We build process tools for 200 and 300 mm wafers. Our present handler carries one wafer a trip and holds up the line, so we want a twin-arm wafer robot, working in air, that carries two.

1. Volume 300 a year; works cost at most 15,000 euros without controller and blades.
2. It lifts wafers from two neighbouring carrier slots in one stroke: blade planes 10 mm apart, both on one centre line through the turning axis.
3. Travel: lift 300 mm, turn 300°, each hand 600 mm in a straight line.
4. Top speeds: lift 400 mm/s, turn 200°/s, hand 900 mm/s.
5. Repeatability ±0.1 mm at the hand.
6. Each hand carries 0.8 kg of blade and wafer, centred up to 200 mm ahead of the blade seat's centre.
7. Our blades have a 3 mm root for a 50 mm wide seat, four M3 screws on a 40 mm square and a central vacuum port, which we can open on either face.
8. Room: 800 mm high with the lift down; column within 300 mm square; connectors on one side, within 200 mm of the axis before plugs go in; with both hands drawn back, all but the blades within a 320 mm radius.
9. Four M8 deck bolts on a 233 mm square. Two people lift it: 50 kg at most.
10. The controller stands apart. It has four servo channels, 200 V, up to 400 W each. Its cables end in 20- and 25-contact square plugs and two 15-pin D-subs.
11. Supplies on 6 mm tube: vacuum at -80 kPa, clean dry air at 0.2 MPa. Each hand reports its grip and frees a wafer within 0.1 s.
12. If power fails, nothing drops and wafers stay held. Afterwards the robot knows its position without moving.
13. ISO 14644-1 class 1 air, 15 to 35 °C.
14. Half-yearly service without taking the arms off.
15. The maker is a machine builder with turning, milling, sheet-metal and clean assembly shops, and suppliers for castings, extrusions, mouldings, rubber, grinding, coatings, electronics and drive parts.

**Design reasoning**

**What the hand asks of everything below it**

The payload weighs 0.8 × 9.81 = 7.8 N. I put the seat's centre 64 mm ahead of the wrist, so the load hangs 264 mm ahead of it. With the wrist 338 mm out, the load is 602 mm from the turning axis. There, 0.1 mm is only 0.6 arcminute. A planetary gearbox with 3 arcminutes of play would lose 0.5 mm, so turn and reach get strain wave reducers.

**Two folding arms, side by side**

Straight slides are the obvious alternative. But 600 mm of travel plus an 80 mm slider makes a 680 mm beam, which sweeps 340 mm and breaks the 320 mm limit. It also puts open rails near the wafers.

Folding arms on one common axis need nested shafts. A second arm on top also adds a 46 mm link, a 5 mm gap and a 30 mm forearm between hands that must lie 10 mm apart.

I therefore set two equal arms side by side, with shoulders 67 mm either side of the axis. The links have a 65 mm radius at the shoulder and pass with 4 mm between them. Swinging ±70°, a pair of links of length L moves the hand 4L sin 70°; 600 mm needs L of at least 160 mm. The folded radius, 67 + L + 40, allows at most 213 mm. I choose 180 mm.

**Eight joints on four motors**

Lift, turn and two arms use up the four channels, so elbows and wrists must follow mechanically. In each link a belt runs from a fixed 60-tooth shoulder pulley to 30 teeth at the elbow. In the forearm another runs from a fixed 20-tooth pulley to 40 at the wrist. The elbow turns back twice the reach angle, and the hand keeps its heading.

The reach drive's 34 N m peak on the 60-tooth pulley's 47.7 mm radius gives 712 N. A hand blocked on the centre line at full reach adds 276 N × 67 mm, or about 390 N more, so the link belt is 15 mm wide. The forearm belt is 9 mm. Both are glass-corded and run in zero-backlash grooves. Idlers on eccentrics tighten them.

At full reach the payload acts 452 mm from the elbow axis: 3.5 N m. Two 7 mm bearings side by side would each carry about 507 N from it. A 6 mm spacer pair sets their centres 13 mm apart and brings this to 273 N.

**Hands 10 mm apart**

Both forearms lie at the same height. The lower hand reaches sideways to the centre line. The upper hand has a riser and a bridge over the lower one, and its blade hangs beneath the bridge. The seats put the blades' undersides at 691 and 701 mm. The bridge clears the lower tray by 2.5 mm.

The price is the riser. It stands 50 mm off the centre line and crosses the lower wafer's plane, so the upper hand can't advance past a wafer on the lower one.

**A lift inside its own stroke**

The column's height adds up as base 15, buffers and overrun 12, carriage 129, stroke 330, buffers and overrun 12, top plate 12: 510 mm. The short carriage saves height but sets its guide blocks only 63 mm apart, so stiffness at the hand needs testing.

About 26 kg rises, or 255 N. Hung from a belt on a 20-tooth pulley, that asks 4.1 N m, against the 400 W motor's rated 1.27. A ball screw of 10 mm lead needs about 0.5 N m. At 3000 rpm and 1:1 it gives 500 mm/s. The motor has a spring brake.

The frame is aluminium for the 50 kg limit. The upright weighs about 2.4 kg; in steel it would weigh about 7.

**Cables through the turning axis**

A slip ring would add wear, cost and contacts in the encoder lines. With 340° of turn, cables can twist instead: 170° each way over 355 mm, or 480° per metre. A fixed acetal liner keeps them off the reducer's spinning bore. A dog and a cushioned stop end the turn.

**Grip, release and power loss**

Each hand has a pressure switch and a latching vacuum valve, which stays open without power. O-ring swivels carry the vacuum through the joints. Venting through the long hose alone would be slow, so a release valve adds a puff of air through a 0.8 mm orifice. A hand's estimated 16 ml, at -80 kPa, needs about 13 ml of air; at an estimated 235 ml/s that takes 55 ms. A cell on the junction board keeps the absolute encoders' counts.

**Air that flows inward**

Rubbing seals would shed particles, so joints and lift tube have narrow gaps and a fan draws air in through them. The sinking 130 mm tube displaces 0.0133 m² × 0.5 m/s, or 24 m³/h. The fan should move about 26.

**Made for 300 a year**

That is 600 links and 600 forearms. A casting would still need its bores, seats and lid faces milled, and its tooling has few parts to pay for it. I mill them from 6061, with the belt rooms open below and the bearing bores cut from above. Both arms use the same links, forearms, lids and pulleys.

Shafts and the arms' gap-seal rings are turned from 304 stainless. The column's covers, utility box and brackets are laser cut and bent. Gaskets and turn bumpers are die cut. Machined aluminium is anodised, but two hand parts with long vacuum drillings are nickel plated.

Motors, reducers, screw, rails, bearings, belts, valves, filters, fan, drag chain and connectors are bought.

**Assembly from the base up**

The upright and rails go on first, then the lift motor and the finished carriage, then the ball screw and turn shaft. The tube drops over the shaft; posts, top plate and service panel follow. After the drum and wiring come the turret and its drives.

Links and forearms are built on the bench. The link goes on open, so that its belt can be led over the shoulder pulley and tightened before the lid closes. Slots at forearm and hand let a jig set the heading within a tooth. Covers go on last.

**Check against the brief**

- Volume and cost: not costed; shop times and suppliers' prices must be added up against the 15,000 euros before release. Four drives, shared arm parts and no casting tools serve the aim.
- Two slots in one stroke: met; blades 10 mm apart on one centre line.
- Travel: met; 330 mm, 340° and 676 mm, of which the controller uses 600.
- Speeds: met by gearing at 3000 rpm; 500 mm/s, 240°/s and 1130 mm/s peak.
- Repeatability and droop under 0.8 kg: to be tested.
- Blade seats, deck bolts, controller plugs and supplies: met; seats 50 mm wide with four M3 threads on a 40 mm square and a central port, M8 holes on a 233 mm square, 20- and 25-contact sockets, two 15-pin D-subs and two unions for 6 mm tube.
- Room: met; 713.5 mm high, 266 mm across the seam screws, connectors to 180 mm, radius 287 mm with the arms folded and 312 mm with the hands drawn back 600 mm from full reach. Their full travel would take 387 mm, so I set the controller to end their draw at those 600 mm.
- Mass: met; 41 kg.
- Grip report: met, one switch per hand. Release in 0.1 s: to be tested; 55 ms estimated.
- Power loss: missed for the lift. Brake, latching valves and cell hold carriage, wafers and position, as long as the vacuum supply lasts. Whether it outlasts a power failure must be asked of the buyer; if not, the vacuum line needs a check valve and a reservoir, which the model lacks. But the lift belt is the only link between brake and screw, so its breakage would let the carriage fall. Before release, the ball screw itself must get a spring-applied brake that closes when power fails or a sensor finds the belt broken, and the column must grow to hold it, within the 86 mm left under the 800 mm limit. The brake's size, the sensor, their wiring and the column's new heights have still to be worked out; the model has none of this.
- Class 1 air and temperature range: to be tested. The fan's margin is small, and its draught reaches the wrists only past a shielded bearing in each elbow.
- Service with arms on: missed for a new reach or link belt, which needs its arm off. Screw, rails and filters can be reached and the arm belts tightened. A closed turret cover would hide the reach belts and the two screws that clamp each reach motor's plate, one on either side. So each flat side of the cover has an opening of 80 x 34 mm under a sealed lid, through which the reach belts can be checked and tightened. Changing a reach or link belt has no cheap cure, so I ask the buyer whether an arm may come off for that, at intervals that a life test must set.

Other weak spots: with both hands loaded, the lower must place first, and a direct exchange at a one-slot station isn't possible with ordinary blades; the buyer has yet to say whether a station needs one. The arm belts' width rests on handbook ratings, still to be set against the pulls of a hand blocked at full reach: about 1100 N in the link and 580 N in the forearm. Such a hand also puts 9.2 N m on the elbow post, where the three stainless M3 screws at each end hold only about 5 N m by friction (1.6 kN each, coefficient 0.15). They would slip, so both ends must get dowels. Belts and post need testing. The cable twist is close to the 500° per metre that such cables bear, and their endurance at it must be tested.

design.py (build123d, millimetres) builds the pieces and their assembly, and ends with product, the parts list, where each made piece names the folder of its shop programs. Its other words: bodies: what moves as one, the first standing still; joins: how the copies of a body hold; joints: a tree, each at 0 in the pose drawn; flexible: thin and springy; stops: copies that meet at the end of a range; couples: gears, screws, belts and cables; order: each copy with the way it comes from, and how far; show: about six seconds of the product at work; stands: false if it is held, hung or bolted down; mounted: what a wall, door or bench holds; bends: pressed aside as the other moves; yearly: how many are made in a year; spec: the ratings, loads, sizes and flows of such a product; turn: leaves its place by turning; drives: what moves each axis; tools: tool points with their payload; unit: two parts of one bought reducer or screw; harnesses: wires and cables with their ends, holds and runs, cut to length. Part 1 of 7:

FILE: design.py
"""Twin-arm atmospheric wafer robot: lift, turn and two belt-linked folding arms."""

import math
from functools import cache

from build123d import *


# ---------------------------------------------------------------- axes
STROKE = 330
OVERRUN = 2  # from each end of the stroke to the buffers
TURN_POSE, TURN_RANGE = -45, 340
REACH_POSE, REACH_SWING = 8, 70  # first link, from the folded position
ARM = 180  # both links, between centres
SHOULDER_X = 67

# ---------------------------------------------------------------- general
FIT, PIN_GRIP = 0.04, 0.02  # come off every pilot, and off the reamer for a pressed pin
DOWEL_D, DOWEL_L, DOWEL_SUNK = 5, 16, 9  # ISO 2338
ARM_DOWEL = (4, 10, 6)  # the same three sizes, in turret and arms
GASKET_T, GASKET_SEAT, GASKET_W, GASKET_PLAY = 1.5, 1, 3.5, 0.25  # urethane foam, squeezed by a third when the lid meets metal
CLAMP_GAP = 0.6  # a shaft ends short of its pulley, so that the screws clamp the inner rings
SHIM_T = 0.2  # over the outer rings; picked at assembly, so that the ring nips them as it seats
BEARING_GRIP = 0.01  # of a journal in a pressed bearing
SHEET, BEND_R, CLINCH_D = 1.5, 1.5, 4.2
CLINCH_NUT = (6.3, 1.5, 0.9)  # body, its height, length of the shank
PITCH = {2: 0.4, 2.5: 0.45, 3: 0.5, 4: 0.7, 5: 0.8, 6: 1, 8: 1.25}
CLEAR = {2: 2.4, 2.5: 2.9, 3: 3.4, 4: 4.5, 5: 5.5, 6: 6.6, 8: 9}
HEAD_BORE = {3: 6.2, 4: 7.6, 5: 9.5, 6: 11}
WASHER = {3: (3.2, 7, 0.5), 4: (4.3, 9, 0.8), 5: (5.3, 10, 1)}  # ISO 7089
LOCK_WASHER, LOCK_TEETH = (4.3, 8, 0.5), 11  # DIN 6798 A, for M4
BELT_PITCH, BELT_W, BELT_BACK, BELT_CORD = 5, 9, 1.17, 0.57  # HTD 5M: back and land, from the pitch line
TOOTH_W, TOOTH_H, TOOTH_FLANK = 3.05, 2.06, 6
GROOVE_DEPTH, GROOVE_TIP, TEETH_LEAD_IN = 2.1, 0.45, 0.8  # zero-backlash grooves: they have the tooth's own width and flanks
PULLEY_HUB, PULLEY_FLANGE, PULLEY_FACE = 8, 1.2, 10.5  # bought pulleys
PULLEY_MID = PULLEY_HUB + PULLEY_FLANGE + PULLEY_FACE / 2
PULLEY_L = PULLEY_HUB + 2 * PULLEY_FLANGE + PULLEY_FACE


def polar(radius, angles, about=(0, 0)):
    return [(about[0] + radius * math.cos(math.radians(a)), about[1] + radius * math.sin(math.radians(a))) for a in angles]


def circle_of(pcd, count, start=0, about=(0, 0)):
    return polar(pcd / 2, [start + 360 * k / count for k in range(count)], about)


def grid(xs, ys):
    return [(x, y) for x in xs for y in ys]


def both(*sizes):
    return [side * size for size in sizes for side in (-1, 1)]


def quarters(x, y):
    return [(x, y), (-y, x), (-x, -y), (y, -x)]


# ---------------------------------------------------------------- column
WIDTH, CORNER, HEIGHT = 250, 36, 510
HALF = WIDTH / 2
INSIDE = HALF - SHEET
BASE_T, BASE_CHAMFER, BASE_RELIEF, BASE_PAD = 15, 4, 1, 38
ANCHORS, JACKS, LOCATORS = quarters(116.5, 116.5), quarters(118.5, 103), quarters(103, 118.5)
TOP_T, TOP_LIP, TOP_EDGE, TOP_BORE = 12, 2.5, 0.8, 132
TOP_Z = HEIGHT - TOP_T
FRAME_H = TOP_Z - BASE_T
EYES, ZERO_HOLE = grid([0], both(114)), (-120, 31)
EYE_RELIEF = 6
PLUG_D, PLUG_RIM, PLUG_H, PLUG_SLOT = 18, 2, 4, 1.6
COVER_Z0, COVER_Z1 = BASE_T + 0.5, HEIGHT - TOP_LIP - 0.3
NOTCH_X, NOTCH_Y, NOTCH_H = 104, 86, 10
COVER_SCREW_X, COVER_SCREW_Z, COVER_LOW_Z = 75, 502.5, 60
STRIP_W, STRIP_T, STRIP_Z1, STRIP_SCREW_Z = 40, 3, 506, 490
STRIP_FLUSH_Z, SEAM_NOTCH = [COVER_LOW_Z, 280], 7
SEAM_NOTCH_Z = [z - COVER_Z0 for z in (*STRIP_FLUSH_Z, STRIP_SCREW_Z)]
RATING_W, RATING_H, RATING_T, RATING_Z = 75, 50, 0.3, 211.5
UPRIGHT_W, UPRIGHT_T, UPRIGHT_LAND = 166, 16, 2
UPRIGHT_Y = INSIDE - UPRIGHT_T
UPRIGHT_SCREWS = grid(both(24, 68), [INSIDE - UPRIGHT_T / 2])
BASE_DOWELS, TOP_DOWELS = (grid(both(x), [INSIDE - UPRIGHT_T / 2]) for x in (42, 50))  # so that the upright fits one way up only
WINDOW_W, WINDOW_H, WINDOW_Z = 74, 105, [160, 280, 400]
POST_W, POST_T, POST_Y, POST_FOOT_T, POST_FOOT_H = 34, 15, -11, 10, 30
POST_TOP_X, POST_FOOT_X = 114.5, INSIDE - POST_FOOT_T / 2
POST_FOOT_Y = [POST_Y + y for y in both(10)]
FAN_Z, FAN_SINK, FAN_SIZE, FAN_T, FAN_BORE = 75, 10, 60, 25, 57
FAN_HOLES = grid(both(25), both(25))
FAN_CORNER, FAN_STRUTS, GRILLE_RINGS, GRILLE_SLOT, GRILLE_WEB = 4, 3, (9.5, 17.5, 25.5), 6, 3
TUBE_SEAL_D, TUBE_SEAL_T, TUBE_SEAL_GAP, TUBE_SEAL_SCREWS = 152, 5, 0.3, circle_of(142, 6)

# ---------------------------------------------------------------- utility box
BOX_W, BOX_D, BOX_Z0, BOX_Z1 = 95, 32, 20, 181
BOX_Y = -HALF - BOX_D
BOX_GAP_X, BOX_GAP_Z = 0.75, 3
BOX_SCREWS = grid(both(52.5), [116])
BOX_EAR_W, BOX_EAR_H, BOX_FOOT = 13, 90, 18
BOX_FOOT_SCREWS = grid(both(30), [-HALF + 10])
SWITCHES, SWITCH_BEZEL, SWITCH_CUTOUT, SWITCH_PROUD, SWITCH_FACE = grid(both(22.3), [156]), 40, 36, 5, 2
SWITCH_WELL, DISPLAY_W, DISPLAY_H, DISPLAY_Y, DISPLAY_FRAME = (26, 31), 22, 11, 4, 1.2
KEYS, KEY_D = grid([-9, 9, 0], [-8]), 6
UNIONS, UNION_D, UNION_NOSE, UNION_SLEEVE = grid(both(21), [111]), 14, 16, (10, 20.5)
DSUBS, DSUB_POSTS = grid(both(21.2), [88.5]), both(16.66)  # D-sub shell A, 15 pins
SOCKETS, SOCKET_W, SOCKET_H, SOCKET_PROUD, SOCKET_FLANGE = grid(both(21), [55.5]), (20, 22.5), 24, 13.5, 4
SOCKET_SCREWS = both(20)
EARTH, EARTH_L = (-39, 36), 16
EARTH_STUD, EARTH_STACK = 12, [0, LOCK_WASHER[2] + 3.2]  # one nut fixes the post, a second the lug
SWITCH_BACK, SWITCH_PORT, DSUB_BACK, SOCKET_BACK, SOCKET_PITCH, DSUB_PITCH = 23, 25, 8, 10, 3.8, (2.74, 2.84)
BARB_L, ELBOW_BLOCK, ELBOW_AXIS = 7.5, 8, 4.5
PLUG_IN, PLUG_IN_AXIS, PLUG_IN_ARM, PLUG_IN_ANGLE, COLLET = 12, 7, 18, 150, (5.2, 6.5, 1)
JACK_POSTS = [(x + dx, z) for x, z in DSUBS for dx in DSUB_POSTS]
SOCKET_HOLES = [(x, z + dz) for x, z in SOCKETS for dz in SOCKET_SCREWS]
BOX_CUTOUTS = [(SWITCHES, (SWITCH_CUTOUT, SWITCH_CUTOUT)), (DSUBS, (26.4, 9.6)), *[([p], (w + 0.6, SOCKET_H + 0.6)) for p, w in zip(SOCKETS, SOCKET_W)]]
BOX_HOLES = [(UNIONS, UNION_D + 0.5), (JACK_POSTS, 3.2), ([EARTH], CLEAR[4])]

# ---------------------------------------------------------------- bought drives
# A motor's sockets, for power and encoder, are (offset from the middle, 1 if the mouth faces the shaft).
REACH_MOTOR = dict(square=40, pcd=46, hole=4.5, spigot=30, step=2.5, flange=5, shaft=8, out=25, key=3, length=82, poles=4, sockets=((7, -1), (-7, -1)))
TURN_MOTOR = dict(square=60, pcd=70, hole=5.5, spigot=50, step=3, flange=7.5, shaft=14, out=30, key=5, length=80, poles=4, sockets=((-8, 1), (12, 1)))
LIFT_MOTOR = {**TURN_MOTOR, "length": 136, "poles": 6, "sockets": ((2, 1), (-10, -1)), "end_thread": (5, 10)}
MOTOR_SOCKET = (12, 9, 14)
REACH_GEAR = dict(od=84, flange=7, pcd=74, body=64, depth=28.5, face=20, end=-35.5, bore=19, shaft=24, pilot=29,
                  out_d=54, out_pcd=40, out_n=12, out_m=3, in_d=32, in_pcd=25.5)
TURN_GEAR = dict(od=95, flange=8, pcd=84, body=74, depth=25.5, face=19, end=-31.5, bore=21, shaft=26, pilot=31,
                 out_d=62, out_pcd=46, out_n=8, out_m=4, in_d=34, in_pcd=27.5)
GEAR_RATIO, PILOT_L = 50, 0.8
INPUT_W, INPUT_PILOT, INPUT_RECESS = 11, 2, 3  # pulleys on the reducers' inputs


def motor_holes(motor):
    return circle_of(motor["pcd"], 4, 45)


def flange_holes(gear):
    return circle_of(gear["pcd"], 12)


def output_holes(gear):
    return circle_of(gear["out_pcd"], gear["out_n"], 180 / gear["out_n"])


def input_holes(gear):
    return circle_of(gear["in_pcd"], 6)


# ---------------------------------------------------------------- lift
RAIL_X, RAIL_W, RAIL_L, RAIL_Z, RAIL_SINK = 55, 15, 470, 256, 5.3
RAIL_HOLES = both(30, 90, 150, 210)
BLOCK_W, BLOCK_L, BLOCK_STEEL, BLOCK_H, BLOCK_GAP, BLOCK_Z = 34, 61.4, 39.4, 28, 4.3, [60, 123]
BLOCK_HOLES = grid(both(13), both(13))
BLOCKS = grid(both(RAIL_X), BLOCK_Z)
BLOCK_SCREWS = [(x + u, z + v) for x, z in BLOCKS for u, v in BLOCK_HOLES]
BLOCK_NIPPLE, NUT_NIPPLE, BLOCK_NIPPLE_Z = dict(m=4, deep=4, flats=6, body=2), dict(m=6, deep=5.5, flats=9, body=12.5), 22
SCREW_AT, SCREW_D, SCREW_LEAD, SCREW_Z, SCREW_L = (-97, 32), 16, 10, 76, 418
JOURNAL_D, JOURNAL_L, STUB_D, STUB_L, STUB_FLAT = 12, 38, 10, 24, 4.5
STUB_KEY, STUB_KEY_L, STUB_KEY_SUNK = 3, 16, 1.8  # DIN 6885 A
FIXED_PILOT, FIXED_SEAT, FIXED_FLANGE, FIXED_INNER, FIXED_COLLAR, FIXED_HOLES = 36, 19, 10, 31, 19.8, circle_of(44, 4, 45)  # FK12
FREE_PILOT, FREE_DEPTH, FREE_FLANGE, FREE_BEARING, FREE_HOLES = 34, 8, 7, (10, 26, 8), circle_of(42, 4, 45)  # FF12
FREE_SEAT = (FREE_DEPTH - FREE_FLANGE) / 2
CLIP_T, CLIP_GROOVE, CLIP_SLOT, CLIP_LUG, CLIP_GAP = 1, 9.6, 1.1, 3.3, 2.4  # DIN 471, 10 x 1
NUT_D, NUT_L, NUT_FLANGE_D, NUT_FLANGE_T, NUT_FLATS, NUT_SINK, NUT_HOLES = 28, 57, 48, 10, 40, 6, circle_of(38, 4, 45)
FOOT_X, FOOT_Y, FOOT_ROOM, FOOT_DECK = (-24, 35), (-23, 34), 23, 12
FOOT_SCREWS = [(29, -16), (29, 28), (-17, 28.5)]
LIFT_TEETH, LIFT_CENTRES, LIFT_BELT_ANGLE, LIFT_MOTOR_ANGLE = (20, 20), 110, -79.5, -135
LIFT_BELT_Z = SCREW_Z - JOURNAL_L - PULLEY_FLANGE - PULLEY_FACE / 2
LIFT_MOTOR_AT = polar(LIFT_CENTRES, [LIFT_BELT_ANGLE], SCREW_AT)[0]
STANDOFF_L, MOTOR_PLATE_T, LIFT_PLATE, LIFT_PLATE_CORNER, LIFT_PLATE_FLAT, TENSION = 30, 6, 90, 28, 34, 4
LIFT_SLOTS = [(14, -38), (-14, 38), (-38, 0)]  # their washers clear the motor over the whole travel
BELT_WELL_D, BELT_WELL = 40, 6
END_CAP_D, END_CAP_FLOOR = 22, 4.5
LIFT_SHAFT_END = BASE_T + STANDOFF_L + MOTOR_PLATE_T - LIFT_MOTOR["out"]
CABLE_WELL, PLUG_WELL = ((-6, 16), (-92, -6), 8), ((-28, 41), (-74, -26), 8)
BUFFER_D, BUFFER_H, BUFFER_M, BUFFER_STUD, BUFFER_X = 20, 10, 6, 6, (20, 80)  # a pair takes the 6 J of full speed in 3 of the 4 mm that are free
LIMIT_W, LIMIT_H, LIMIT_FORK, LIMIT_SLOT, LIMIT_FOOT, LIMIT_HOLES = 13.4, 12, 6, 6, 2.5, grid([6.2], both(4))
LIMIT_Y, LIMIT_TRIP, LIMIT_TIES = -19, 1, grid([-1], [400, 285, 170, 55])

# ---------------------------------------------------------------- carriage and turn drive
BACK_W, BACK_T, BACK_NOTCH, BACK_DATUM = 180, 12, 72, 3
BACK_Y = UPRIGHT_Y - BLOCK_H - BACK_T
BACK_Z0, BACK_Z1 = BASE_T + BUFFER_H + OVERRUN, TOP_Z - BUFFER_H - OVERRUN - STROKE
LOWER_BUFFERS, UPPER_BUFFERS = (grid(both(x), [BACK_Y + BACK_T / 2]) for x in BUFFER_X)
SHELF_Z, SHELF_T, SHELF_HALF, SHELF_CORNER, EAR_X, EAR_Y = 84, 20, 77, 47, -118, 8
SEAT_Z = SHELF_Z + SHELF_T
SHELF_SCREWS = grid(both(46, 70), [SHELF_Z + SHELF_T / 2])
SHELF_DOWELS = grid(both(58), [SHELF_Z + SHELF_T / 2])
SHELF_VENT_D, SHELF_VENTS = 9, polar(53, [45, 190, 210, 345])
VANE_L, VANE_FOOT, VANE_SCREWS = INSIDE - POST_T - LIMIT_H + LIMIT_SLOT - 1 - SHELF_HALF, 16, grid([11], [5, SHELF_T - 5])
LIMITS = grid([LIMIT_Y], [SHELF_Z - LIMIT_TRIP, SEAT_Z + STROKE + LIMIT_TRIP])
GUSSET_T, GUSSET_L, GUSSET_H, GUSSET_TIP = 10, 66, 52, 16
GUSSET_TOP_Y, GUSSET_BACK_Z = [8, 40], [42, 62]
TUBE_D, TUBE_BORE, TUBE_FLANGE_D, TUBE_FLANGE_T = 130, 118, 150, 8
TUBE_PCD = 141
TUBE_SCREWS, TUBE_DOWELS = circle_of(TUBE_PCD, 8, 22.5), circle_of(TUBE_PCD, 2)
TURN_TEETH, TURN_CENTRES, TURN_BELT_ANGLE = (36, 24), 109.6, -45
TURN_SLOTS, TURN_PLATE_X, TURN_PLATE_W = grid([52], both(12)), (-32, 62), 64
MOTOR_RECESS_W, MOTOR_RECESS = 62, 2
STOP_TRACK, STOP_DEPTH, STOP_CORNER, STOP_PLAY = (45, 62), 14, 3.5, 0.2  # a pocket in the shelf; the flanges of reducer and tube overhang its sides
STOP_RIB, STOP_RIB_H, STOP_H, STOP_EDGE = (50, 58), 42, 53, 1.5
STOP_TOOTH_ARC, STOP_ARC, BUMPER_ARC, BUMPER_T, BUMPER_GRIP = 9, 50, 21, 10, 0.3
STOP_ENDS = (STOP_TOOTH_ARC / 2 - STOP_ARC, STOP_TOOTH_ARC / 2)
DOG_T, DOG_R, DOG_NECK, DOG_ROOT, DOG_NOSE, DOG_FLARE = 9, 57, 45, 17, 8, 7
DOG_SCREWS = [p for p in output_holes(TURN_GEAR) if p[0] > 0]
SHAFT_D, SHAFT_BORE, SHAFT_FOOT, SHAFT_HEAD = 36, 25, 11, 8
SHAFT_Z = SEAT_Z + TURN_GEAR["face"]
SHAFT_PCD = 50
SHAFT_SCREWS = circle_of(SHAFT_PCD, 6, -60)
LINER_D, LINER_BORE, LINER_SEAT, LINER_GRIP, LINER_HEAD, LINER_L, LINER_Z = 19, 17, 26, 0.08, 8, 72, 54
LINER_GROOVE_D, LINER_GROOVE_W, LINER_TAIL_D, LINER_TAIL, LINER_TIE_D = 24, 3.2, 23, 7, 21
LINER_ARM_W, LINER_ARM_SCREWS = 36, grid(both(11), [LINER_Z + LINER_HEAD / 2])
BULKHEAD_Y, BULKHEAD_X, BULKHEAD_Z, BULKHEAD_STEM, BULKHEAD_FOOT = -50, (-24, 38), (15, 40), 20, 14
BULKHEAD_SCREWS = grid([BULKHEAD_X[0] + x for x in (5, 15)], [BULKHEAD_Y - 8.5])
PARTING_PLUGS = {"power": ((26, 22), 5), "encoder": ((3, 22), 7)}  # place on the bracket, and columns of Micro-Fit contacts
HOSE_UNIONS, HOSE_UNION_L = grid([0, 14], [33.5]), 7
DRUM_Z, DRUM_D, DRUM_BORE, DRUM_FLOOR, DRUM_FLANGE_D, DRUM_FLANGE_T = 365, 106, 100, 8, 120, 11
DRUM_SCREWS = circle_of(110, 6, 30)
STEADY, STEADY_Z = (107.95, 120.65, 6.35), 502  # thin ring bearing, 4.25 inch bore
STEADY_RING, STEADY_JOURNAL_Z = (106, 111, 1.3), STEADY_Z - 10  # spiral retaining ring: groove, outside, width

# ---------------------------------------------------------------- service panel and drag chain
# Places on the panel are (distance in front of the axis, height).
PANEL_X, PANEL_REAR, PANEL_FRONT, PANEL_Z, PANEL_FLANGE = -80.5, POST_W / 2 - POST_Y, 122, (228, 470), 42
PANEL_SCREWS = grid([POST_T / 2 - INSIDE], [245, 325, 405])
CHAIN_R, CHAIN_PITCH, CHAIN_OUTSIDE, CHAIN_INSIDE, CHAIN_RUN, CHAIN_LINKS, CHAIN_Z = 38, 26, (19, 33), (16, 30), 7, 11, 274
CHAIN_HINGE_R = CHAIN_R - (CHAIN_OUTSIDE[0] + CHAIN_INSIDE[0]) / 4  # the band bends in its floor, and its pitch is measured there
CHAIN_SPARE = ((CHAIN_LINKS - CHAIN_RUN) * CHAIN_PITCH - math.pi * CHAIN_HINGE_R) / 2  # straight above the fixed bracket, with the lift down
CHAIN_LEG = CHAIN_RUN * CHAIN_PITCH + CHAIN_SPARE
CHAIN_HALF, CHAIN_HOLES, TIE_SLOTS = CHAIN_R + CHAIN_OUTSIDE[0] / 2, both(10.5), [-13, 0, 13]
BRACKET_W, CHAIN_PIN = 39, 5
CHAIN_X, CHAIN_Y = PANEL_X + SHEET + CHAIN_HALF, BRACKET_W / 2 + 1 - PANEL_FRONT
CHAIN_SCREWS = grid([y - CHAIN_Y for y in CHAIN_HOLES], [CHAIN_Z - CHAIN_PITCH / 2])
BARS, BRACKET_FLOOR, BRACKET_TEETH, BRACKET_HOLES = both(TIE_SLOTS[2] / 2), 2, 3.4, grid(CHAIN_HOLES, [-CHAIN_PITCH / 2])
CARRIER_T, CARRIER_Z, CARRIER_LUG = 8, 66, 10
CARRIER_X = CHAIN_X + CHAIN_HALF + CARRIER_T / 2
CARRIER_SCREWS = grid([CARRIER_X], [SHELF_Z + 5, SEAT_Z - 5])
BOARD_AT, BOARD_W, BOARD_H, BOARD_T, BOARD_STANDOFF = (64, 330), 60, 120, 1.6, 16
BOARD_HOLES, BOARD_CORNER, ENCODER_PITCH = grid(both(26), both(54)), 2, 11
CELL_AT, CELL_HOLES, CELL_HOLE_D = (17, -5), [(6, 23.24), (-6, -23.24)], 2.64  # AA holder
MANIFOLD_AT, MANIFOLD_W, MANIFOLD_H, MANIFOLD_T, MANIFOLD_STUDS = (64, 440), 56, 36, 16, grid(both(23.5), [14.5])
GALLERY_Y, GALLERY_Z, OUTLET_Z, CROSSING_Z, INLET_X, HAND_OUTLET_X, ORIFICE_D = 4.5, 11, 5, 3.5, [0, -17.5], 19, 0.8
VALVES, VALVE_H, VALVE_PORT_D, VALVE_PORTS, VALVE_SCREWS = grid(both(9), [0]), 18, 1.6, grid([0], [3.8, 0]), grid(both(4.85), [0])
RELEASES, RELEASE_H, RELEASE_PORTS, RELEASE_SCREWS = grid(both(22.5), [0]), 12, grid([0], [-3.8, 0]), grid([0], both(8.7))
FILTERS, FILTER_L, FILTER_FOOT, FILTER_AXIS = grid([102, 114], [330]), 50, 1.5, 8  # vacuum, air
COMB_RISE, FLANGE_TIES, FLANGE_SLOTS = 8, [236, 290], [17.5, 28.5]
GUARD_X, GUARD_Y, GUARD_H, GUARD_LEG, GUARD_FOOT = -6, (-122, -79), 118, (19, 30), 15
GUARD_SCREWS = grid([-9], [GUARD_Y[1] - 5, GUARD_Y[1] - 14])
TIE_MOUNT = (12.5, 3.2)
FRAME_EARTH, CARRIAGE_EARTH, TURRET_EARTH = (-27, -92), (4, -60), (-38, 0)  # masked against the anodising, as the frame's joint faces are
TIE_MOUNTS = [((35, -101), 0), ((5, -101), 0), ((80, -14), 0), ((49, -60), 90), ((40, 30), 90), ((38, 92), 90)]  # place, and the way of the wires
FILTER_TIES = [(106, 440), (104, 270)]  # of the hoses from the filters, and to them
MOTOR_TIE, MOTOR_TIE_ANGLE = (-56, -82), 160  # on the encoder cap of the lift motor
ANCHOR_X, ANCHOR_FOOT, ANCHOR_W, ANCHOR_H, ANCHOR_TIE, ANCHOR_NOTCH_D, ANCHOR_ANGLE = 7.5, (13, 27, 36), 14, 37, 32, 5, -30

# ---------------------------------------------------------------- circuit
AXES, HANDS, LIFT_ENDS = ["turn", "lower", "upper", "lift"], ["lower", "upper"], ["bottom", "top"]
ENCODER_NETS = {axis: ["ENC_0V", f"{axis.upper()}_5V", f"{axis.upper()}_SDP", f"{axis.upper()}_SDN"] for axis in AXES}
ENCODER_SOCKETS, SWITCH_SOCKETS, VALVE_SOCKETS = dict(zip(AXES, ["J4", "J5", "J6", "J7"])), ["J8", "J9"], ["J11", "J12"]
RELEASE_SOCKETS = ["J13", "J14"]
BOARD_PINS = {
    "J1": ["24V_IN", "GND", "GRIP1", "FREE1", "GRIP2", "FREE2", "PUFF1", "PUFF2"],  # from the left D-sub
    "J2": ["HELD1", "HELD2", "GND"],  # to the right D-sub
    "J3": [net for axis in AXES for net in ENCODER_NETS[axis]] + ["SCREEN"] * 2,  # from the encoder connector
    **{ENCODER_SOCKETS[axis]: [plus, minus, data, "BACKUP", inverse, "SCREEN", minus] for axis, (minus, plus, data, inverse) in ENCODER_NETS.items()},
    **{socket: ["+24V", f"HELD{k + 1}", "GND"] for k, socket in enumerate(SWITCH_SOCKETS)},
    "J10": ["+24V", "GND"],  # fan
    **{socket: ["+24V", f"GRIP{k + 1}", f"FREE{k + 1}"] for k, socket in enumerate(VALVE_SOCKETS)},
    **{socket: ["+24V", f"PUFF{k + 1}"] for k, socket in enumerate(RELEASE_SOCKETS)},  # held on until the hand's pressure switch finds the vacuum gone
}

# ---------------------------------------------------------------- turret
TURRET_Z, TURRET_R, TURRET_PLATE_T, TURRET_H, TURRET_SEAM = 520, 73, 11.5, 50, 0.5
TURRET_EDGE = 3
TURRET_TOP = TURRET_PLATE_T + TURRET_H
TURRET_WALL, TURRET_DECK, TURRET_GASKET, REGISTER = 6, 4, 2.25, 1
JIG_HOLE = (-78.5, 7)
RUN_GAP = 0.5  # of the gap seals
REACH_TEETH, REACH_CENTRES = (32, 16), 43.1
REACH_PLATE_W, REACH_PLATE_T, REACH_SLOTS = 80, 5, grid([0], both(34))
MOTOR_WINDOW, HOSE_HOLE_D, HOSE_HOLES = 60, 8, grid([0], both(43))
GROMMET_BORE, GROMMET_D, GROMMET_L, GROMMET_HEAD_D, GROMMET_HEAD_T = 4, 8.2, 10, 11, 2
STAND_D, STAND_DECK, STAND_DOOR_X, STAND_DOOR_H, STAND_SINK = 104, 16, -20, 30, 8
STAND_SCREWS, STAND_DOWELS, RING_SCREWS = polar(47, both(20, 95)), polar(47, both(70)), circle_of(94, 4, 45)
RING_D, RING_T, RING_LIP = 125, 3, (51.5, 54, 8)
SIDE_PORT, SIDE_LID, SIDE_LID_T, SIDE_LID_Z, SIDE_LID_SCREWS = (80, 34), (102, 44), 2.5, 24, grid(both(47), both(14))  # beside the reach belts
LUG_R, LUG_W, LUG_H, LUG_ARC, REACH_GROOVE, REACH_OVERRUN = 59.5, 3, 3, 9, 3.2, 2

# ---------------------------------------------------------------- first link, from its underside
LINK_Z, LINK_H, SHOULDER_R, ELBOW_R, EDGE_TOP, EDGE_LOW = 585, 46, 65, 40, 2, 1
LID_T, LID_R, LID_END, LID_END_W, LID_CORNER = 2, 59, 72.5, 70, 8
LID_SCREWS = polar(53, both(120)) + grid([67], both(23))
LOW_CAP_R, LOW_CAP_H = 36, 7.5
ELBOW_RING_R, ELBOW_GAP = 36.5, 5
# inside the link
LINK_TEETH, LINK_BELT, LINK_BELT_Z, LINK_IDLER_X = (60, 30), 600, 13, 90
LINK_BELT_W, LINK_TEETH_W = 15, 16
LINK_ROOM, LINK_CEILING, LINK_DECK = (55, 27.5), 22.5, 30.5
LINK_SEAT = TURRET_Z + TURRET_TOP + REACH_GEAR["face"] - LINK_Z
LINK_WELL, LINK_DUCT, LINK_DUCT_Z, LINK_TIE = (47, 20, 42), ((52, 146), (-18, 8), 8), 41, (80, -4)
BELT_LID_R, BELT_LID_X, BELT_LID_SCREW_X = (62, 37), (48, 158), [62, 103, 144]  # clear of the turret, so that the lid comes off a mounted link
BELT_LID_W, BELT_LID_TILT = 107, 7  # its shoulder end has parallel sides: tilted under the elbow cap, it draws out lengthwise
LOW_CAP_FLOOR, LOW_CAP_SCREWS, LOW_CAP_DOWELS = 4, polar(31.5, both(30, 85)), polar(32, both(60))
ELBOW_BEARING, ELBOW_SEAT, ELBOW_SPACER = (40, 52, 7), 25, 6
SPACER_STOCK = 0.1  # on each face: an elbow's two spacers are ground together, equal within 0.002, so that its bearings keep their preload
ELBOW_RING_SCREWS = circle_of(62, 4, 45)
HUB_BORE, HUB_PILOT, HUB_SCREWS, HUB_PULLEY_SCREWS = 23, 29, circle_of(34.5, 6, 30), circle_of(32, 6)
SHOULDER_STEP, BEARING_LIP, JOURNAL_PILOT = 4, 3, 3  # on a bearing's inner ring; under its outer ring; of a pulley on its shaft
ELBOW_POST_D, POST_BORE, POST_SCREWS, POST_PORT_Z = 22, 5.5, circle_of(15.5, 3), 2
POST_BEARING, POST_PULLEY_SCREWS = (20, 27, 4), circle_of(14.5, 3)
PIPE_D, PIPE_FLANGE_D, PIPE_FLANGE_T, PIPE_L, PIPE_HEAD, PIPE_SCREWS = 12, 28, 2, 79.5, 12, grid([0], both(10.2))
PIPE_BORE, PIPE_HEAD_D, PIPE_FLAT, PIPE_PORT_Z = 7, 15, 6.7, 6.5
VENT_D, VENTS = 4, circle_of(20.4, 4, 45)  # the fan draws on each arm through these and the bore of its reducer
PIPE_SWIVEL_L, POST_SWIVEL_L, WRIST_SWIVEL_L = 12, 7, 11
TEETH_W, RIM_T, RIM_OVER = 10, 1, 1.7  # arm pulleys
IDLER_THROW, IDLER_HEAD, IDLER_SHOULDER, IDLER_KEY, IDLER_KEY_DEPTH, IDLER_KEY_EDGE = 2.5, 1.5, 3, 3, 4, 3.3
LINK_IDLER = dict(bearing=(17, 35, 8), rows=2, rise=LINK_CEILING - LINK_BELT_Z, m=5)

# ---------------------------------------------------------------- forearm, from its underside
FORE_H, WRIST_R = 30, 42
FORE_Z = LINK_Z + LINK_H + ELBOW_GAP
CAP_R, CAP_T, CAP_EDGE, CAP_SCREWS = 37.5, 2.5, 2, circle_of(60, 3, 60)
WRIST_RING_R, WRIST_RING_T = 35, 2.5
PAD_X, PAD_T = 118, 2.5
# inside the forearm
FORE_TEETH, FORE_BELT, FORE_BELT_Z, FORE_IDLER_X = (20, 40), 520, 13, 90
FORE_ROOM, FORE_ROOM_X, FORE_CEILING, FORE_DUCT, FORE_DUCT_Z = (28, 34.5), 12, 20, ((22, 140), (-20, 5), 8), 27
FORE_IDLER = dict(bearing=(20, 32, 10), rows=1, rise=FORE_CEILING - FORE_BELT_Z, m=4)  # 32 is the least back idler for a glass-corded 5M belt
FORE_WELL_R, FORE_FLOOR, FORE_FLOOR_R, FORE_TIE, CAP_GASKET_R = 27, 4.5, 21, (85, -7), 33
FORE_POCKET_L = 40  # in the lid, for the wrist's stem and its hose
IDLER_PORT_D, IDLER_PORT_HEAD, IDLER_PORT_LIP = 26, 30, 27  # in the lid, for the keys on the eccentric and its screw
FORE_LID_R, FORE_LID_X, FORE_LID_T, FORE_LID_SCREW_X = (38, 40), 22, 2.5, [34, 84, 134]
FORE_LID_DOWEL, FORE_LID_DOWELS = (2.5, 6, 3.5), polar(FORE_LID_R[1] - 3, both(90), (ARM, 0))
WRIST_BEARING, WRIST_SEAT, WRIST_BOSS_R, WRIST_LIP = (30, 42, 7), 15, 25, 2
WRIST_RING_SCREWS, WRIST_PULLEY_SCREWS, HAND_SCREWS = circle_of(52, 4, 45), circle_of(21, 4), circle_of(22, 4, 45)
STEM_D, STEM_FLAT, STEM_T, STEM_NOSE, STEM_SEAL, SWIVEL_D, STEM_SCREWS = 24, 11, 6, 15, 12.5, 8, grid([0], both(8.5))
SEAL_BORE, SEAL_CORD, SEAL_DEPTH = 5.5, 1.5, 1.2
SWIVEL_SEAL, SWIVEL_GROOVE_D, SWIVEL_GROOVE_W = (4.5, 2), 4.4, 2.5  # a turning seal: squeezed 10%, and fitted with PFPE vacuum grease
STEM_PILOT_D, STEM_PILOT_L, STEM_PILOT_SEAT = 6, 1.5, 1.8
SWIVEL_PLAY = 0.5  # the stem's pilot and the joint's own bearing keep the nose clear of the bore: only the O-ring touches
YOKE_Z, YOKE_L, YOKE_W, YOKE_T, YOKE_PLAY, YOKE_SCREWS = 25.5, 70, 12, 3, FIT, grid([0], both(30.5))
POST_Z0 = LOW_CAP_FLOOR - LOW_CAP_H - REGISTER
POST_Z1 = LINK_H + ELBOW_GAP + FORE_BELT_Z - TEETH_W / 2 + INPUT_PILOT
POST_BEARING_Z = LINK_H + ELBOW_GAP + INPUT_PILOT - POST_BEARING[2]
SCREW_RECESS = 3.5

# ---------------------------------------------------------------- hands, from the wrist axis; they point to -y
LOWER_Z, UPPER_Z, BRIDGE_Z, HAND_T, HAND_R, HAND_L, HAND_EDGE = 681, 670, 698.5, 15, 31, 92, 2.5
NECK_D = 60  # of the lower hand's wrist shaft
TRAY_W, TRAY_HEEL = 56, 20
SEAT_W, SEAT_L, SEAT_DEPTH, BRIDGE_SEAT_DEPTH = 50, 53, 5, 5.5  # 3 mm blades lie at the 10 mm pitch of a 300 mm carrier
PORT_Y, PORT_D = -HAND_L + TRAY_W / 2, 7
BLADE_SCREWS = grid(both(20), [PORT_Y + y for y in both(20)])
WRIST_LID_L, WRIST_LID_EDGE, WRIST_LID_SCREWS = 36, 0.6, grid([-23], both(14)) + grid([25], both(24))
RISER_W = 48
BRIDGE_RIM, BRIDGE_LID_T = 1.5, 1.5
BRIDGE_X = (-SHOULDER_X - TRAY_W / 2, HAND_R)
BRIDGE_LID_SCREWS = grid([-83, -33, 22.5], both(23.5))
BRIDGE_SCREWS, BRIDGE_SINK = grid([-8, 16], both(14)), 6.5
HAND_WELL_D, HAND_FLOOR, DUCT_D, DUCT_Z, BRIDGE_DUCT_Z = 40, 10, 3.3, 4, 9.5
CHANNEL_W, CHANNEL_Y, CHANNEL_Z, DUCT_STRIP_W, DUCT_STRIP_T, DUCT_STRIP_SEAT = 4, -24, 5, 10, 1, 1.2
SLANT_D, SLANT_Z, SLANT_ANGLE, SLANT_L, SLANT_PORT = 2.5, 3, 10, 24.5, 7.5  # from the channel's end over the wrist's seat to its port

# ================================================================ features
UP, DOWN, FRONT, REAR, LEFT, RIGHT = (0, 0, 0), (180, 0, 0), (90, 0, 0), (-90, 0, 0), (0, -90, 0), (0, 90, 0)
ON = (Align.CENTER, Align.CENTER, Align.MIN)
UNDER = (Align.CENTER, Align.CENTER, Align.MAX)
CUT = Mode.SUBTRACT


def spots(points, level, way=UP):
    """Places on the face at level that looks that way; points are its two other coordinates."""
    axis = 2 if way in (UP, DOWN) else 1 if way in (FRONT, REAR) else 0
    return [Location((*p[:axis], level, *p[axis:]), way) for p in points]


def on(frames, places):
    return [frame * place for frame in frames for place in places]


def drill(places, d, depth, point=False):
    with Locations(*places):
        Cylinder(d / 2, depth, align=UNDER, mode=CUT)
        if point:
            with Locations((0, 0, -depth)):
                Cone(0, d / 2, 0.3 * d, align=UNDER, mode=CUT)


def tap(places, m, depth):
    """A blind thread, its core drilled two pitches further."""
    drill(places, m - PITCH[m], depth + 2 * PITCH[m], point=True)
    drill(places, m, depth)


def counterbore(places, m, sink, depth):
    drill(places, CLEAR[m], depth)
    drill(places, HEAD_BORE[m], sink)


def countersink(places, m, depth):
    """For ISO 10642 heads, 2.24 d across."""
    drill(places, CLEAR[m], depth)
    with Locations(*places):
        Cone(m / 2, 1.12 * m, 0.62 * m, align=UNDER, mode=CUT)


def dowel_seat(places, d=DOWEL_D, length=DOWEL_L, sunk=DOWEL_SUNK):
    """Reamed for the pressed end of a dowel."""
    drill(places, d - PIN_GRIP, sunk + 1, point=True)


def dowel_hole(places, d=DOWEL_D, length=DOWEL_L, sunk=DOWEL_SUNK):
    """Reamed for its free end."""
    drill(places, d + PIN_GRIP, length - sunk + 1, point=True)


def stem_seat(places):
    """Centres a swivel's stem by its pilot."""
    drill(places, STEM_PILOT_D, STEM_PILOT_SEAT)


def layer(sketch, z0, z1, mode=Mode.ADD):
    extrude(Pos(0, 0, z0) * sketch, z1 - z0, dir=(0, 0, 1), mode=mode)


def disc(d, z0, z1, mode=Mode.ADD, at=(0, 0)):
    with Locations((*at, z0)):
        Cylinder(d / 2, z1 - z0, align=ON, mode=mode)


def block(xs, ys, zs, mode=Mode.ADD):
    with Locations((sum(xs) / 2, sum(ys) / 2, sum(zs) / 2)):
        Box(xs[1] - xs[0], ys[1] - ys[0], zs[1] - zs[0], mode=mode)


def rim(builder, end):
    """The outer edges of the lowest (0) or highest (-1) face."""
    return builder.faces().filter_by(Plane.XY).sort_by(Axis.Z)[end].outer_wire().edges()


def lead_in(builder, size, *circles):
    """Chamfers the circular edges given as (diameter, height)."""
    chamfer([e for e in builder.edges().filter_by(GeomType.CIRCLE)
             if any(abs(2 * e.radius - d) < 0.01 and abs(e.arc_center.Z - z) < 0.01 for d, z in circles)], size)


def panel(xs, ys, radius):
    with BuildSketch() as shape:
        with Locations((sum(xs) / 2, sum(ys) / 2)):
            RectangleRounded(xs[1] - xs[0], ys[1] - ys[0], radius)
    return shape.sketch


def octagon(width, corner):
    with BuildSketch() as shape:
        Rectangle(width, width)
        chamfer(shape.vertices(), corner)
    return shape.sketch


def hexagon(flats):
    with BuildSketch() as shape:
        RegularPolygon(flats / 2, 6, major_radius=False)
    return shape.sketch


def slots(points, width, travel, angle=0):
    with BuildSketch() as shape:
        with Locations(*points):
            SlotCenterToCenter(travel, width, rotation=angle)
    return shape.sketch


def sector(radii, angles, corner):
    """Part of a ring round the origin, with round corners."""
    (a, b, c), (d, e, f) = (polar(radius, (angles[0], sum(angles) / 2, angles[1])) for radius in radii)
    with BuildSketch() as shape:
        with BuildLine():
            Line(a, d)
            ThreePointArc(d, e, f)
            Line(f, c)
            ThreePointArc(c, b, a)
        make_face()
        fillet(shape.vertices(), corner)
    return shape.sketch


def phase_slots(points, m, teeth):
    """Screw slots round the origin that span one tooth of a pulley, so that a joint is set true on whichever tooth its belt lies."""
    with BuildSketch() as shape:
        for x, y in points:
            with Locations((x, y)):
                SlotCenterToCenter(round(math.tau * math.hypot(x, y) / teeth, 1), CLEAR[m], rotation=math.degrees(math.atan2(y, x)) + 90)
    return shape.sketch


def pear(r0, r1, length=ARM):
    """Two circles on the x axis and their outer tangents."""
    angle = math.degrees(math.acos((r0 - r1) / length))
    (a, b), (c, d) = polar(r0, both(angle)), polar(r1, both(angle), (length, 0))
    with BuildSketch() as shape:
        with BuildLine():
            Line(a, c)
            ThreePointArc(c, (length + r1, 0), d)
            Line(d, b)
            ThreePointArc(b, (-r0, 0), a)
        make_face()
    return shape.sketch


def along_flanks(r0, r1, xs):
    """Points on both tangents of pear(r0, r1)."""
    slope = (r0 - r1) / ARM
    return [(x, y) for x in xs for y in both((r0 - slope * x) / math.sqrt(1 - slope ** 2))]


def gasket_band(opening, play=0):
    """A band round an opening, which is a function that gives its outline grown by so much."""
    with BuildSketch() as shape:
        add(opening(GASKET_W + play))
        add(opening(-play), mode=CUT)
    return shape.sketch


def gasket_groove(opening, level):
    layer(gasket_band(opening, GASKET_PLAY), level - GASKET_SEAT, level, CUT)


def gasket(opening):
    with BuildPart() as ring:
        layer(gasket_band(opening), 0, GASKET_T)
    return ring.part


def folded(points):
    """The section of bent sheet, from the corners of its middle line."""
    with BuildSketch() as shape:
        with BuildLine():
            FilletPolyline(*points, radius=BEND_R + SHEET / 2)
        trace(line_width=SHEET)
    return shape.sketch


# ================================================================ belts and pulleys
def pitch_r(teeth):
    return teeth * BELT_PITCH / math.tau


def two_wheels(teeth, centres):
    return ((0, 0, pitch_r(teeth[0])), (centres, 0, pitch_r(teeth[1])))

@cache
def belt_legs(wheels):
    """For each wheel (x, y, pitch radius; negative on the belt's back), anticlockwise: heading as the belt arrives, wrap, free span after it."""
    headings, spans = [], []
    for (x0, y0, r0), (x1, y1, r1) in zip(wheels, wheels[1:] + wheels[:1]):
        centres = math.hypot(x1 - x0, y1 - y0)
        headings.append(math.atan2(y1 - y0, x1 - x0) + math.asin((r0 - r1) / centres))
        spans.append(math.sqrt(centres ** 2 - (r0 - r1) ** 2))
    return [(headings[k - 1], abs(r) * (math.copysign(1, r) * (headings[k] - headings[k - 1]) % math.tau), spans[k])
            for k, (_, _, r) in enumerate(wheels)]


def belt_length(wheels):
    return sum(wrap + span for _, wrap, span in belt_legs(wheels))


def belt_point(wheels, run, out):
    """The point at run along the pitch line, and out toward the belt's back."""
    run %= belt_length(wheels)
    for (x, y, r), (heading, wrap, span) in zip(wheels, belt_legs(wheels)):
        if run <= wrap + span + 1e-9:
            heading, free = heading + min(run, wrap) / r, max(run - wrap, 0)
            return (x + (r + out) * math.sin(heading) + free * math.cos(heading), y - (r + out) * math.cos(heading) + free * math.sin(heading))
        run -= wrap + span


def mesh_angle(wheels, k):
    """Where a tooth of the belt lies on wheel k."""
    arrives = sum(wrap + span for _, wrap, span in belt_legs(wheels)[:k])
    x, y = belt_point(wheels, math.ceil(arrives / BELT_PITCH) * BELT_PITCH, 0)
    return math.degrees(math.atan2(y - wheels[k][1], x - wheels[k][0]))


def tensioned(teeth, idler, idler_x, length):
    """An arm's two pulleys, and the idler pressed in until a belt of that length is taut."""
    radius = idler["bearing"][1] / 2 + BELT_BACK
    near, far = 0, pitch_r(min(teeth)) + radius
    for _ in range(30):
        wheels = (*two_wheels(teeth, ARM), (idler_x, (near + far) / 2, -radius))
        near, far = (wheels[2][1], far) if belt_length(wheels) > length else (near, wheels[2][1])
    return wheels


LIFT_WHEELS = two_wheels(LIFT_TEETH, LIFT_CENTRES)
TURN_WHEELS = two_wheels(TURN_TEETH, TURN_CENTRES)
REACH_WHEELS = two_wheels(REACH_TEETH, REACH_CENTRES)
LINK_WHEELS = tensioned(LINK_TEETH, LINK_IDLER, LINK_IDLER_X, LINK_BELT)
FORE_WHEELS = tensioned(FORE_TEETH, FORE_IDLER, FORE_IDLER_X, FORE_BELT)


def idler_screw(wheels):
    return [(wheels[2][0] + IDLER_THROW, wheels[2][1])]


def idler_swing(wheels):
    """The room that an idler needs, however its eccentric is turned."""
    with BuildSketch() as shape:
        with Locations(*idler_screw(wheels)):
            Circle(-wheels[2][2] - BELT_BACK + IDLER_THROW + RUN_GAP)
    return shape.sketch


def tooth_points(depth, over=0):
    """Ends of the flanks and tip of a round tooth that points to -x; the flanks run on to x = over."""
    radius, flank = TOOTH_W / 2, math.radians(TOOTH_FLANK)
    x, y = radius - depth - radius * math.sin(flank), radius * math.cos(flank)
    root = y + (over - x) * math.tan(flank)
    return [(over, -root), (x, -y), (-depth, 0), (x, y), (over, root)]


def belt_tooth(wheels, run):
    land, back = (Vector(belt_point(wheels, run, out - BELT_CORD)) for out in (0, 1))
    out, (first, *crown, last) = back - land, tooth_points(TOOTH_H)
    roots = [belt_point(wheels, run + y, -BELT_CORD) for _, y in (first, last)]
    return [roots[0], *[land + out * x + Vector(-out.Y, out.X) * y for x, y in crown], roots[1]]


def make_belt(wheels, width=BELT_W):
    teeth = [belt_tooth(wheels, k * BELT_PITCH) for k in range(round(belt_length(wheels) / BELT_PITCH))]
    inside = Wire([edge for (a, b, tip, c, d), following in zip(teeth, teeth[1:] + teeth[:1])
                   for edge in (Edge.make_line(a, b), Edge.make_three_point_arc(b, tip, c), Edge.make_line(c, d), Edge.make_line(d, following[0]))])
    with BuildPart() as belt:
        with BuildSketch():
            with BuildLine():
                run = 0
                for _, wrap, span in belt_legs(wheels):
                    a, b, c, d = (belt_point(wheels, run + s, BELT_BACK) for s in (0, wrap / 2, wrap, wrap + span))
                    ThreePointArc(a, b, c)
                    Line(c, d)
                    run += wrap + span
            make_face()
            add(Face(inside), mode=CUT)
        extrude(amount=width / 2, both=True)
    return belt.part


def toothed(teeth, start=0):
    """The section of an HTD 5M pulley with a groove at the angle start."""
    tip = pitch_r(teeth) - BELT_CORD
    a, b, root, c, d = tooth_points(GROOVE_DEPTH, GROOVE_TIP)
    with BuildSketch() as groove:
        with BuildLine():
            Polyline(c, d, a, b)
            ThreePointArc(b, root, c)
        make_face()
    with BuildSketch() as shape:
        add(Rot(0, 0, start) * Circle(tip, mode=Mode.PRIVATE))
        with PolarLocations(tip, teeth, start):
            add(groove.sketch, mode=CUT)
        fillet(shape.vertices().filter_by(lambda v: math.hypot(v.X, v.Y) > tip - 0.01), GROOVE_TIP)
    return shape.sketch


def teeth_lead_in(teeth, face):
    """Bevels the ends of the teeth, so that the belt slips on."""
    tip = pitch_r(teeth) - BELT_CORD
    with BuildPart(mode=Mode.PRIVATE) as waste:
        with BuildSketch(Plane.XZ):
            Polygon((tip - TEETH_LEAD_IN, 0), (tip + TEETH_LEAD_IN, -2 * TEETH_LEAD_IN), (tip + TEETH_LEAD_IN, 0), align=None)
        revolve(axis=Axis.Z)
    return face * waste.part


def hub_d(bore):
    return bore + 10


def make_stock_pulley(teeth, bore, key, flanged=True):
    """Stands on its hub; the set screw is at +x, the keyway at +y."""
    with BuildPart() as pulley:
        disc(hub_d(bore), 0, PULLEY_HUB)
        layer(toothed(teeth), PULLEY_HUB, PULLEY_L)
        if flanged:
            for z in (PULLEY_HUB, PULLEY_L - PULLEY_FLANGE):
                disc(round(2 * pitch_r(teeth) + 3), z, z + PULLEY_FLANGE)
        disc(bore, 0, PULLEY_L, CUT)
        block(both(key / 2), (0, bore / 2 + 0.46 * key), (0, PULLEY_L), CUT)
        drill(spots([(0, PULLEY_HUB / 2)], hub_d(bore) / 2, RIGHT), 4, hub_d(bore) / 2)
    return pulley.part


def input_pulley(gear, teeth):
    with BuildPart() as pulley:
        layer(toothed(teeth), INPUT_PILOT - INPUT_W, INPUT_PILOT)
        disc(gear["in_d"] + FIT, 0, INPUT_PILOT, CUT)
        disc(gear["in_pcd"] + 7.5, INPUT_PILOT - INPUT_W, INPUT_PILOT - INPUT_W + INPUT_RECESS, CUT)
        drill(spots([(0, 0)], 0), gear["bore"], INPUT_W)
        drill(spots(input_holes(gear), 0), CLEAR[3], INPUT_W)
        lead_in(pulley, 0.3, (gear["in_d"] + FIT, INPUT_PILOT))
    return pulley.part


def make_turn_input_pulley():
    return input_pulley(TURN_GEAR, TURN_TEETH[0])


def make_reach_input_pulley():
    return input_pulley(REACH_GEAR, REACH_TEETH[0])


def rim_d(teeth):
    return round(2 * (pitch_r(teeth) + RIM_OVER))


# ================================================================ places of the modules
def at(point, z, angle=0):
    return Pos(*point, z) * Rot(0, 0, angle)


def rise(z, angle=0):
    return at((0, 0), z, angle)


FLIP = Rot(0, 180, 0)
SCREW = at(SCREW_AT, 0)
FAN = Location((0, UPRIGHT_Y + FAN_SINK, FAN_Z), FRONT)
VANE = at((SHELF_HALF, LIMIT_Y), 0)  # from the shelf
LIFT_DRIVE = at(LIFT_MOTOR_AT, BASE_T + STANDOFF_L, LIFT_MOTOR_ANGLE)  # underside of the motor plate
TURN_DRIVE = rise(0, TURN_BELT_ANGLE) * at((TURN_CENTRES, 0), -MOTOR_PLATE_T, 180)  # the same, from the shelf
REACH_DRIVE = at((-REACH_CENTRES, 0), TURRET_PLATE_T)  # the same, from a shoulder
GUARD = at((GUARD_X, 0), BASE_T)
TURN_STOP = rise(SHELF_T - STOP_DEPTH, TURN_POSE + 180)  # from the shelf
PANEL = Plane((PANEL_X, 0, 0), x_dir=(0, -1, 0), z_dir=(-1, 0, 0)).location  # its outer face
SIDES = [Rot(0, 0, angle) * Pos(SHOULDER_X, 0, 0) for angle in (180, 0)]  # lower hand's arm, upper hand's arm


# ================================================================ column
def cable_well():
    with BuildSketch() as shape:
        add([panel(*CABLE_WELL), panel(*PLUG_WELL)])
    return shape.sketch


def make_base():
    with BuildPart() as base:
        layer(octagon(WIDTH, BASE_CHAMFER), 0, BASE_T)
        block(both(HALF - BASE_PAD), both(HALF), (0, BASE_RELIEF), CUT)
        block(both(HALF), both(HALF - BASE_PAD), (0, BASE_RELIEF), CUT)
        drill(spots(ANCHORS, BASE_T), CLEAR[8], BASE_T)
        drill(spots(JACKS, BASE_T), 6, BASE_T)
        drill(spots(LOCATORS, BASE_T), 5, BASE_T)
        counterbore(spots(UPRIGHT_SCREWS, BASE_RELIEF, DOWN), 6, 6.5, BASE_T)
        counterbore(spots(grid(both(POST_FOOT_X), POST_FOOT_Y), BASE_RELIEF, DOWN), 5, 6, BASE_T)
        counterbore(on([SCREW], spots(FOOT_SCREWS, BASE_RELIEF, DOWN)), 5, 6, BASE_T)
        dowel_seat(spots(BASE_DOWELS, BASE_T))
        drill(spots([SCREW_AT, LIFT_MOTOR_AT], BASE_T), BELT_WELL_D, BELT_WELL)  # let the lift belt pass under its pulleys
        layer(cable_well(), BASE_T - BELT_WELL, BASE_T, CUT)  # room for the turret's cables and plugs, which hang under the carriage
        tap(on([LIFT_DRIVE], spots(LIFT_SLOTS, -STANDOFF_L)) + spots(BOX_FOOT_SCREWS, BASE_T), 4, 9)
        tap(spots(LOWER_BUFFERS, BASE_T), BUFFER_M, BUFFER_STUD + 1)
        tap(on([GUARD], spots(GUARD_SCREWS, 0)) + spots([FRAME_EARTH], BASE_T), 4, 9)
    return base.part


def make_top_plate():
    with BuildPart() as plate:
        layer(octagon(WIDTH, CORNER), TOP_T - TOP_LIP, TOP_T)
        chamfer(rim(plate, -1), TOP_EDGE)
        with BuildSketch() as step:
            add(octagon(2 * INSIDE, CORNER - SHEET * (2 - math.sqrt(2))))
            fillet(step.vertices(), 3)
        extrude(amount=TOP_T - TOP_LIP)
        disc(TOP_BORE, 0, TOP_T, CUT)
        drill(spots(EYES, TOP_T), 8, TOP_T)
        drill(spots([ZERO_HOLE], TOP_T), 2.5, 6, point=True)
        countersink(spots(grid(both(POST_TOP_X), [0]), TOP_T), 4, TOP_T)
        counterbore(spots(UPRIGHT_SCREWS, TOP_T), 5, 5.5, TOP_T)
        z = COVER_SCREW_Z - TOP_Z
        tap(spots(grid(both(COVER_SCREW_X), [z]), -INSIDE, FRONT) + spots(grid(both(COVER_SCREW_X), [z]), INSIDE, REAR), 3, 8)
        disc(FREE_PILOT + FIT, 0, FREE_DEPTH + 0.5, CUT, SCREW_AT)
        tap(on([SCREW], spots(FREE_HOLES, 0, DOWN)), 4, 7.5)
        tap(spots(UPPER_BUFFERS, 0, DOWN), BUFFER_M, BUFFER_STUD + 1)
        dowel_hole(spots(TOP_DOWELS, 0, DOWN))
        recess = TURN_DRIVE * rise(MOTOR_PLATE_T) * panel(both(MOTOR_RECESS_W / 2), both(MOTOR_RECESS_W / 2), 8)
        layer(recess, 0, MOTOR_RECESS, CUT)  # room for the turn motor while the buffers give
        disc(TUBE_SEAL_D + TUBE_SEAL_GAP, 0, REGISTER, CUT)
        tap(spots(TUBE_SEAL_SCREWS, REGISTER, DOWN), 3, 6.5)
    return plate.part


def make_tube_seal():
    """Closes round the lift tube without touching it; the fan draws air inward through the gap."""
    bore = TUBE_D + 2 * TUBE_SEAL_GAP
    with BuildPart() as ring:
        add(make_sleeve(bore, TUBE_SEAL_D, TUBE_SEAL_T))
        lead_in(ring, 0.6, (bore, 0), (bore, TUBE_SEAL_T))
        countersink(spots(TUBE_SEAL_SCREWS, 0, DOWN), 3, TUBE_SEAL_T)
    return ring.part


FAN_SEAT = Pos(0, -UPRIGHT_Y, -BASE_T) * FAN
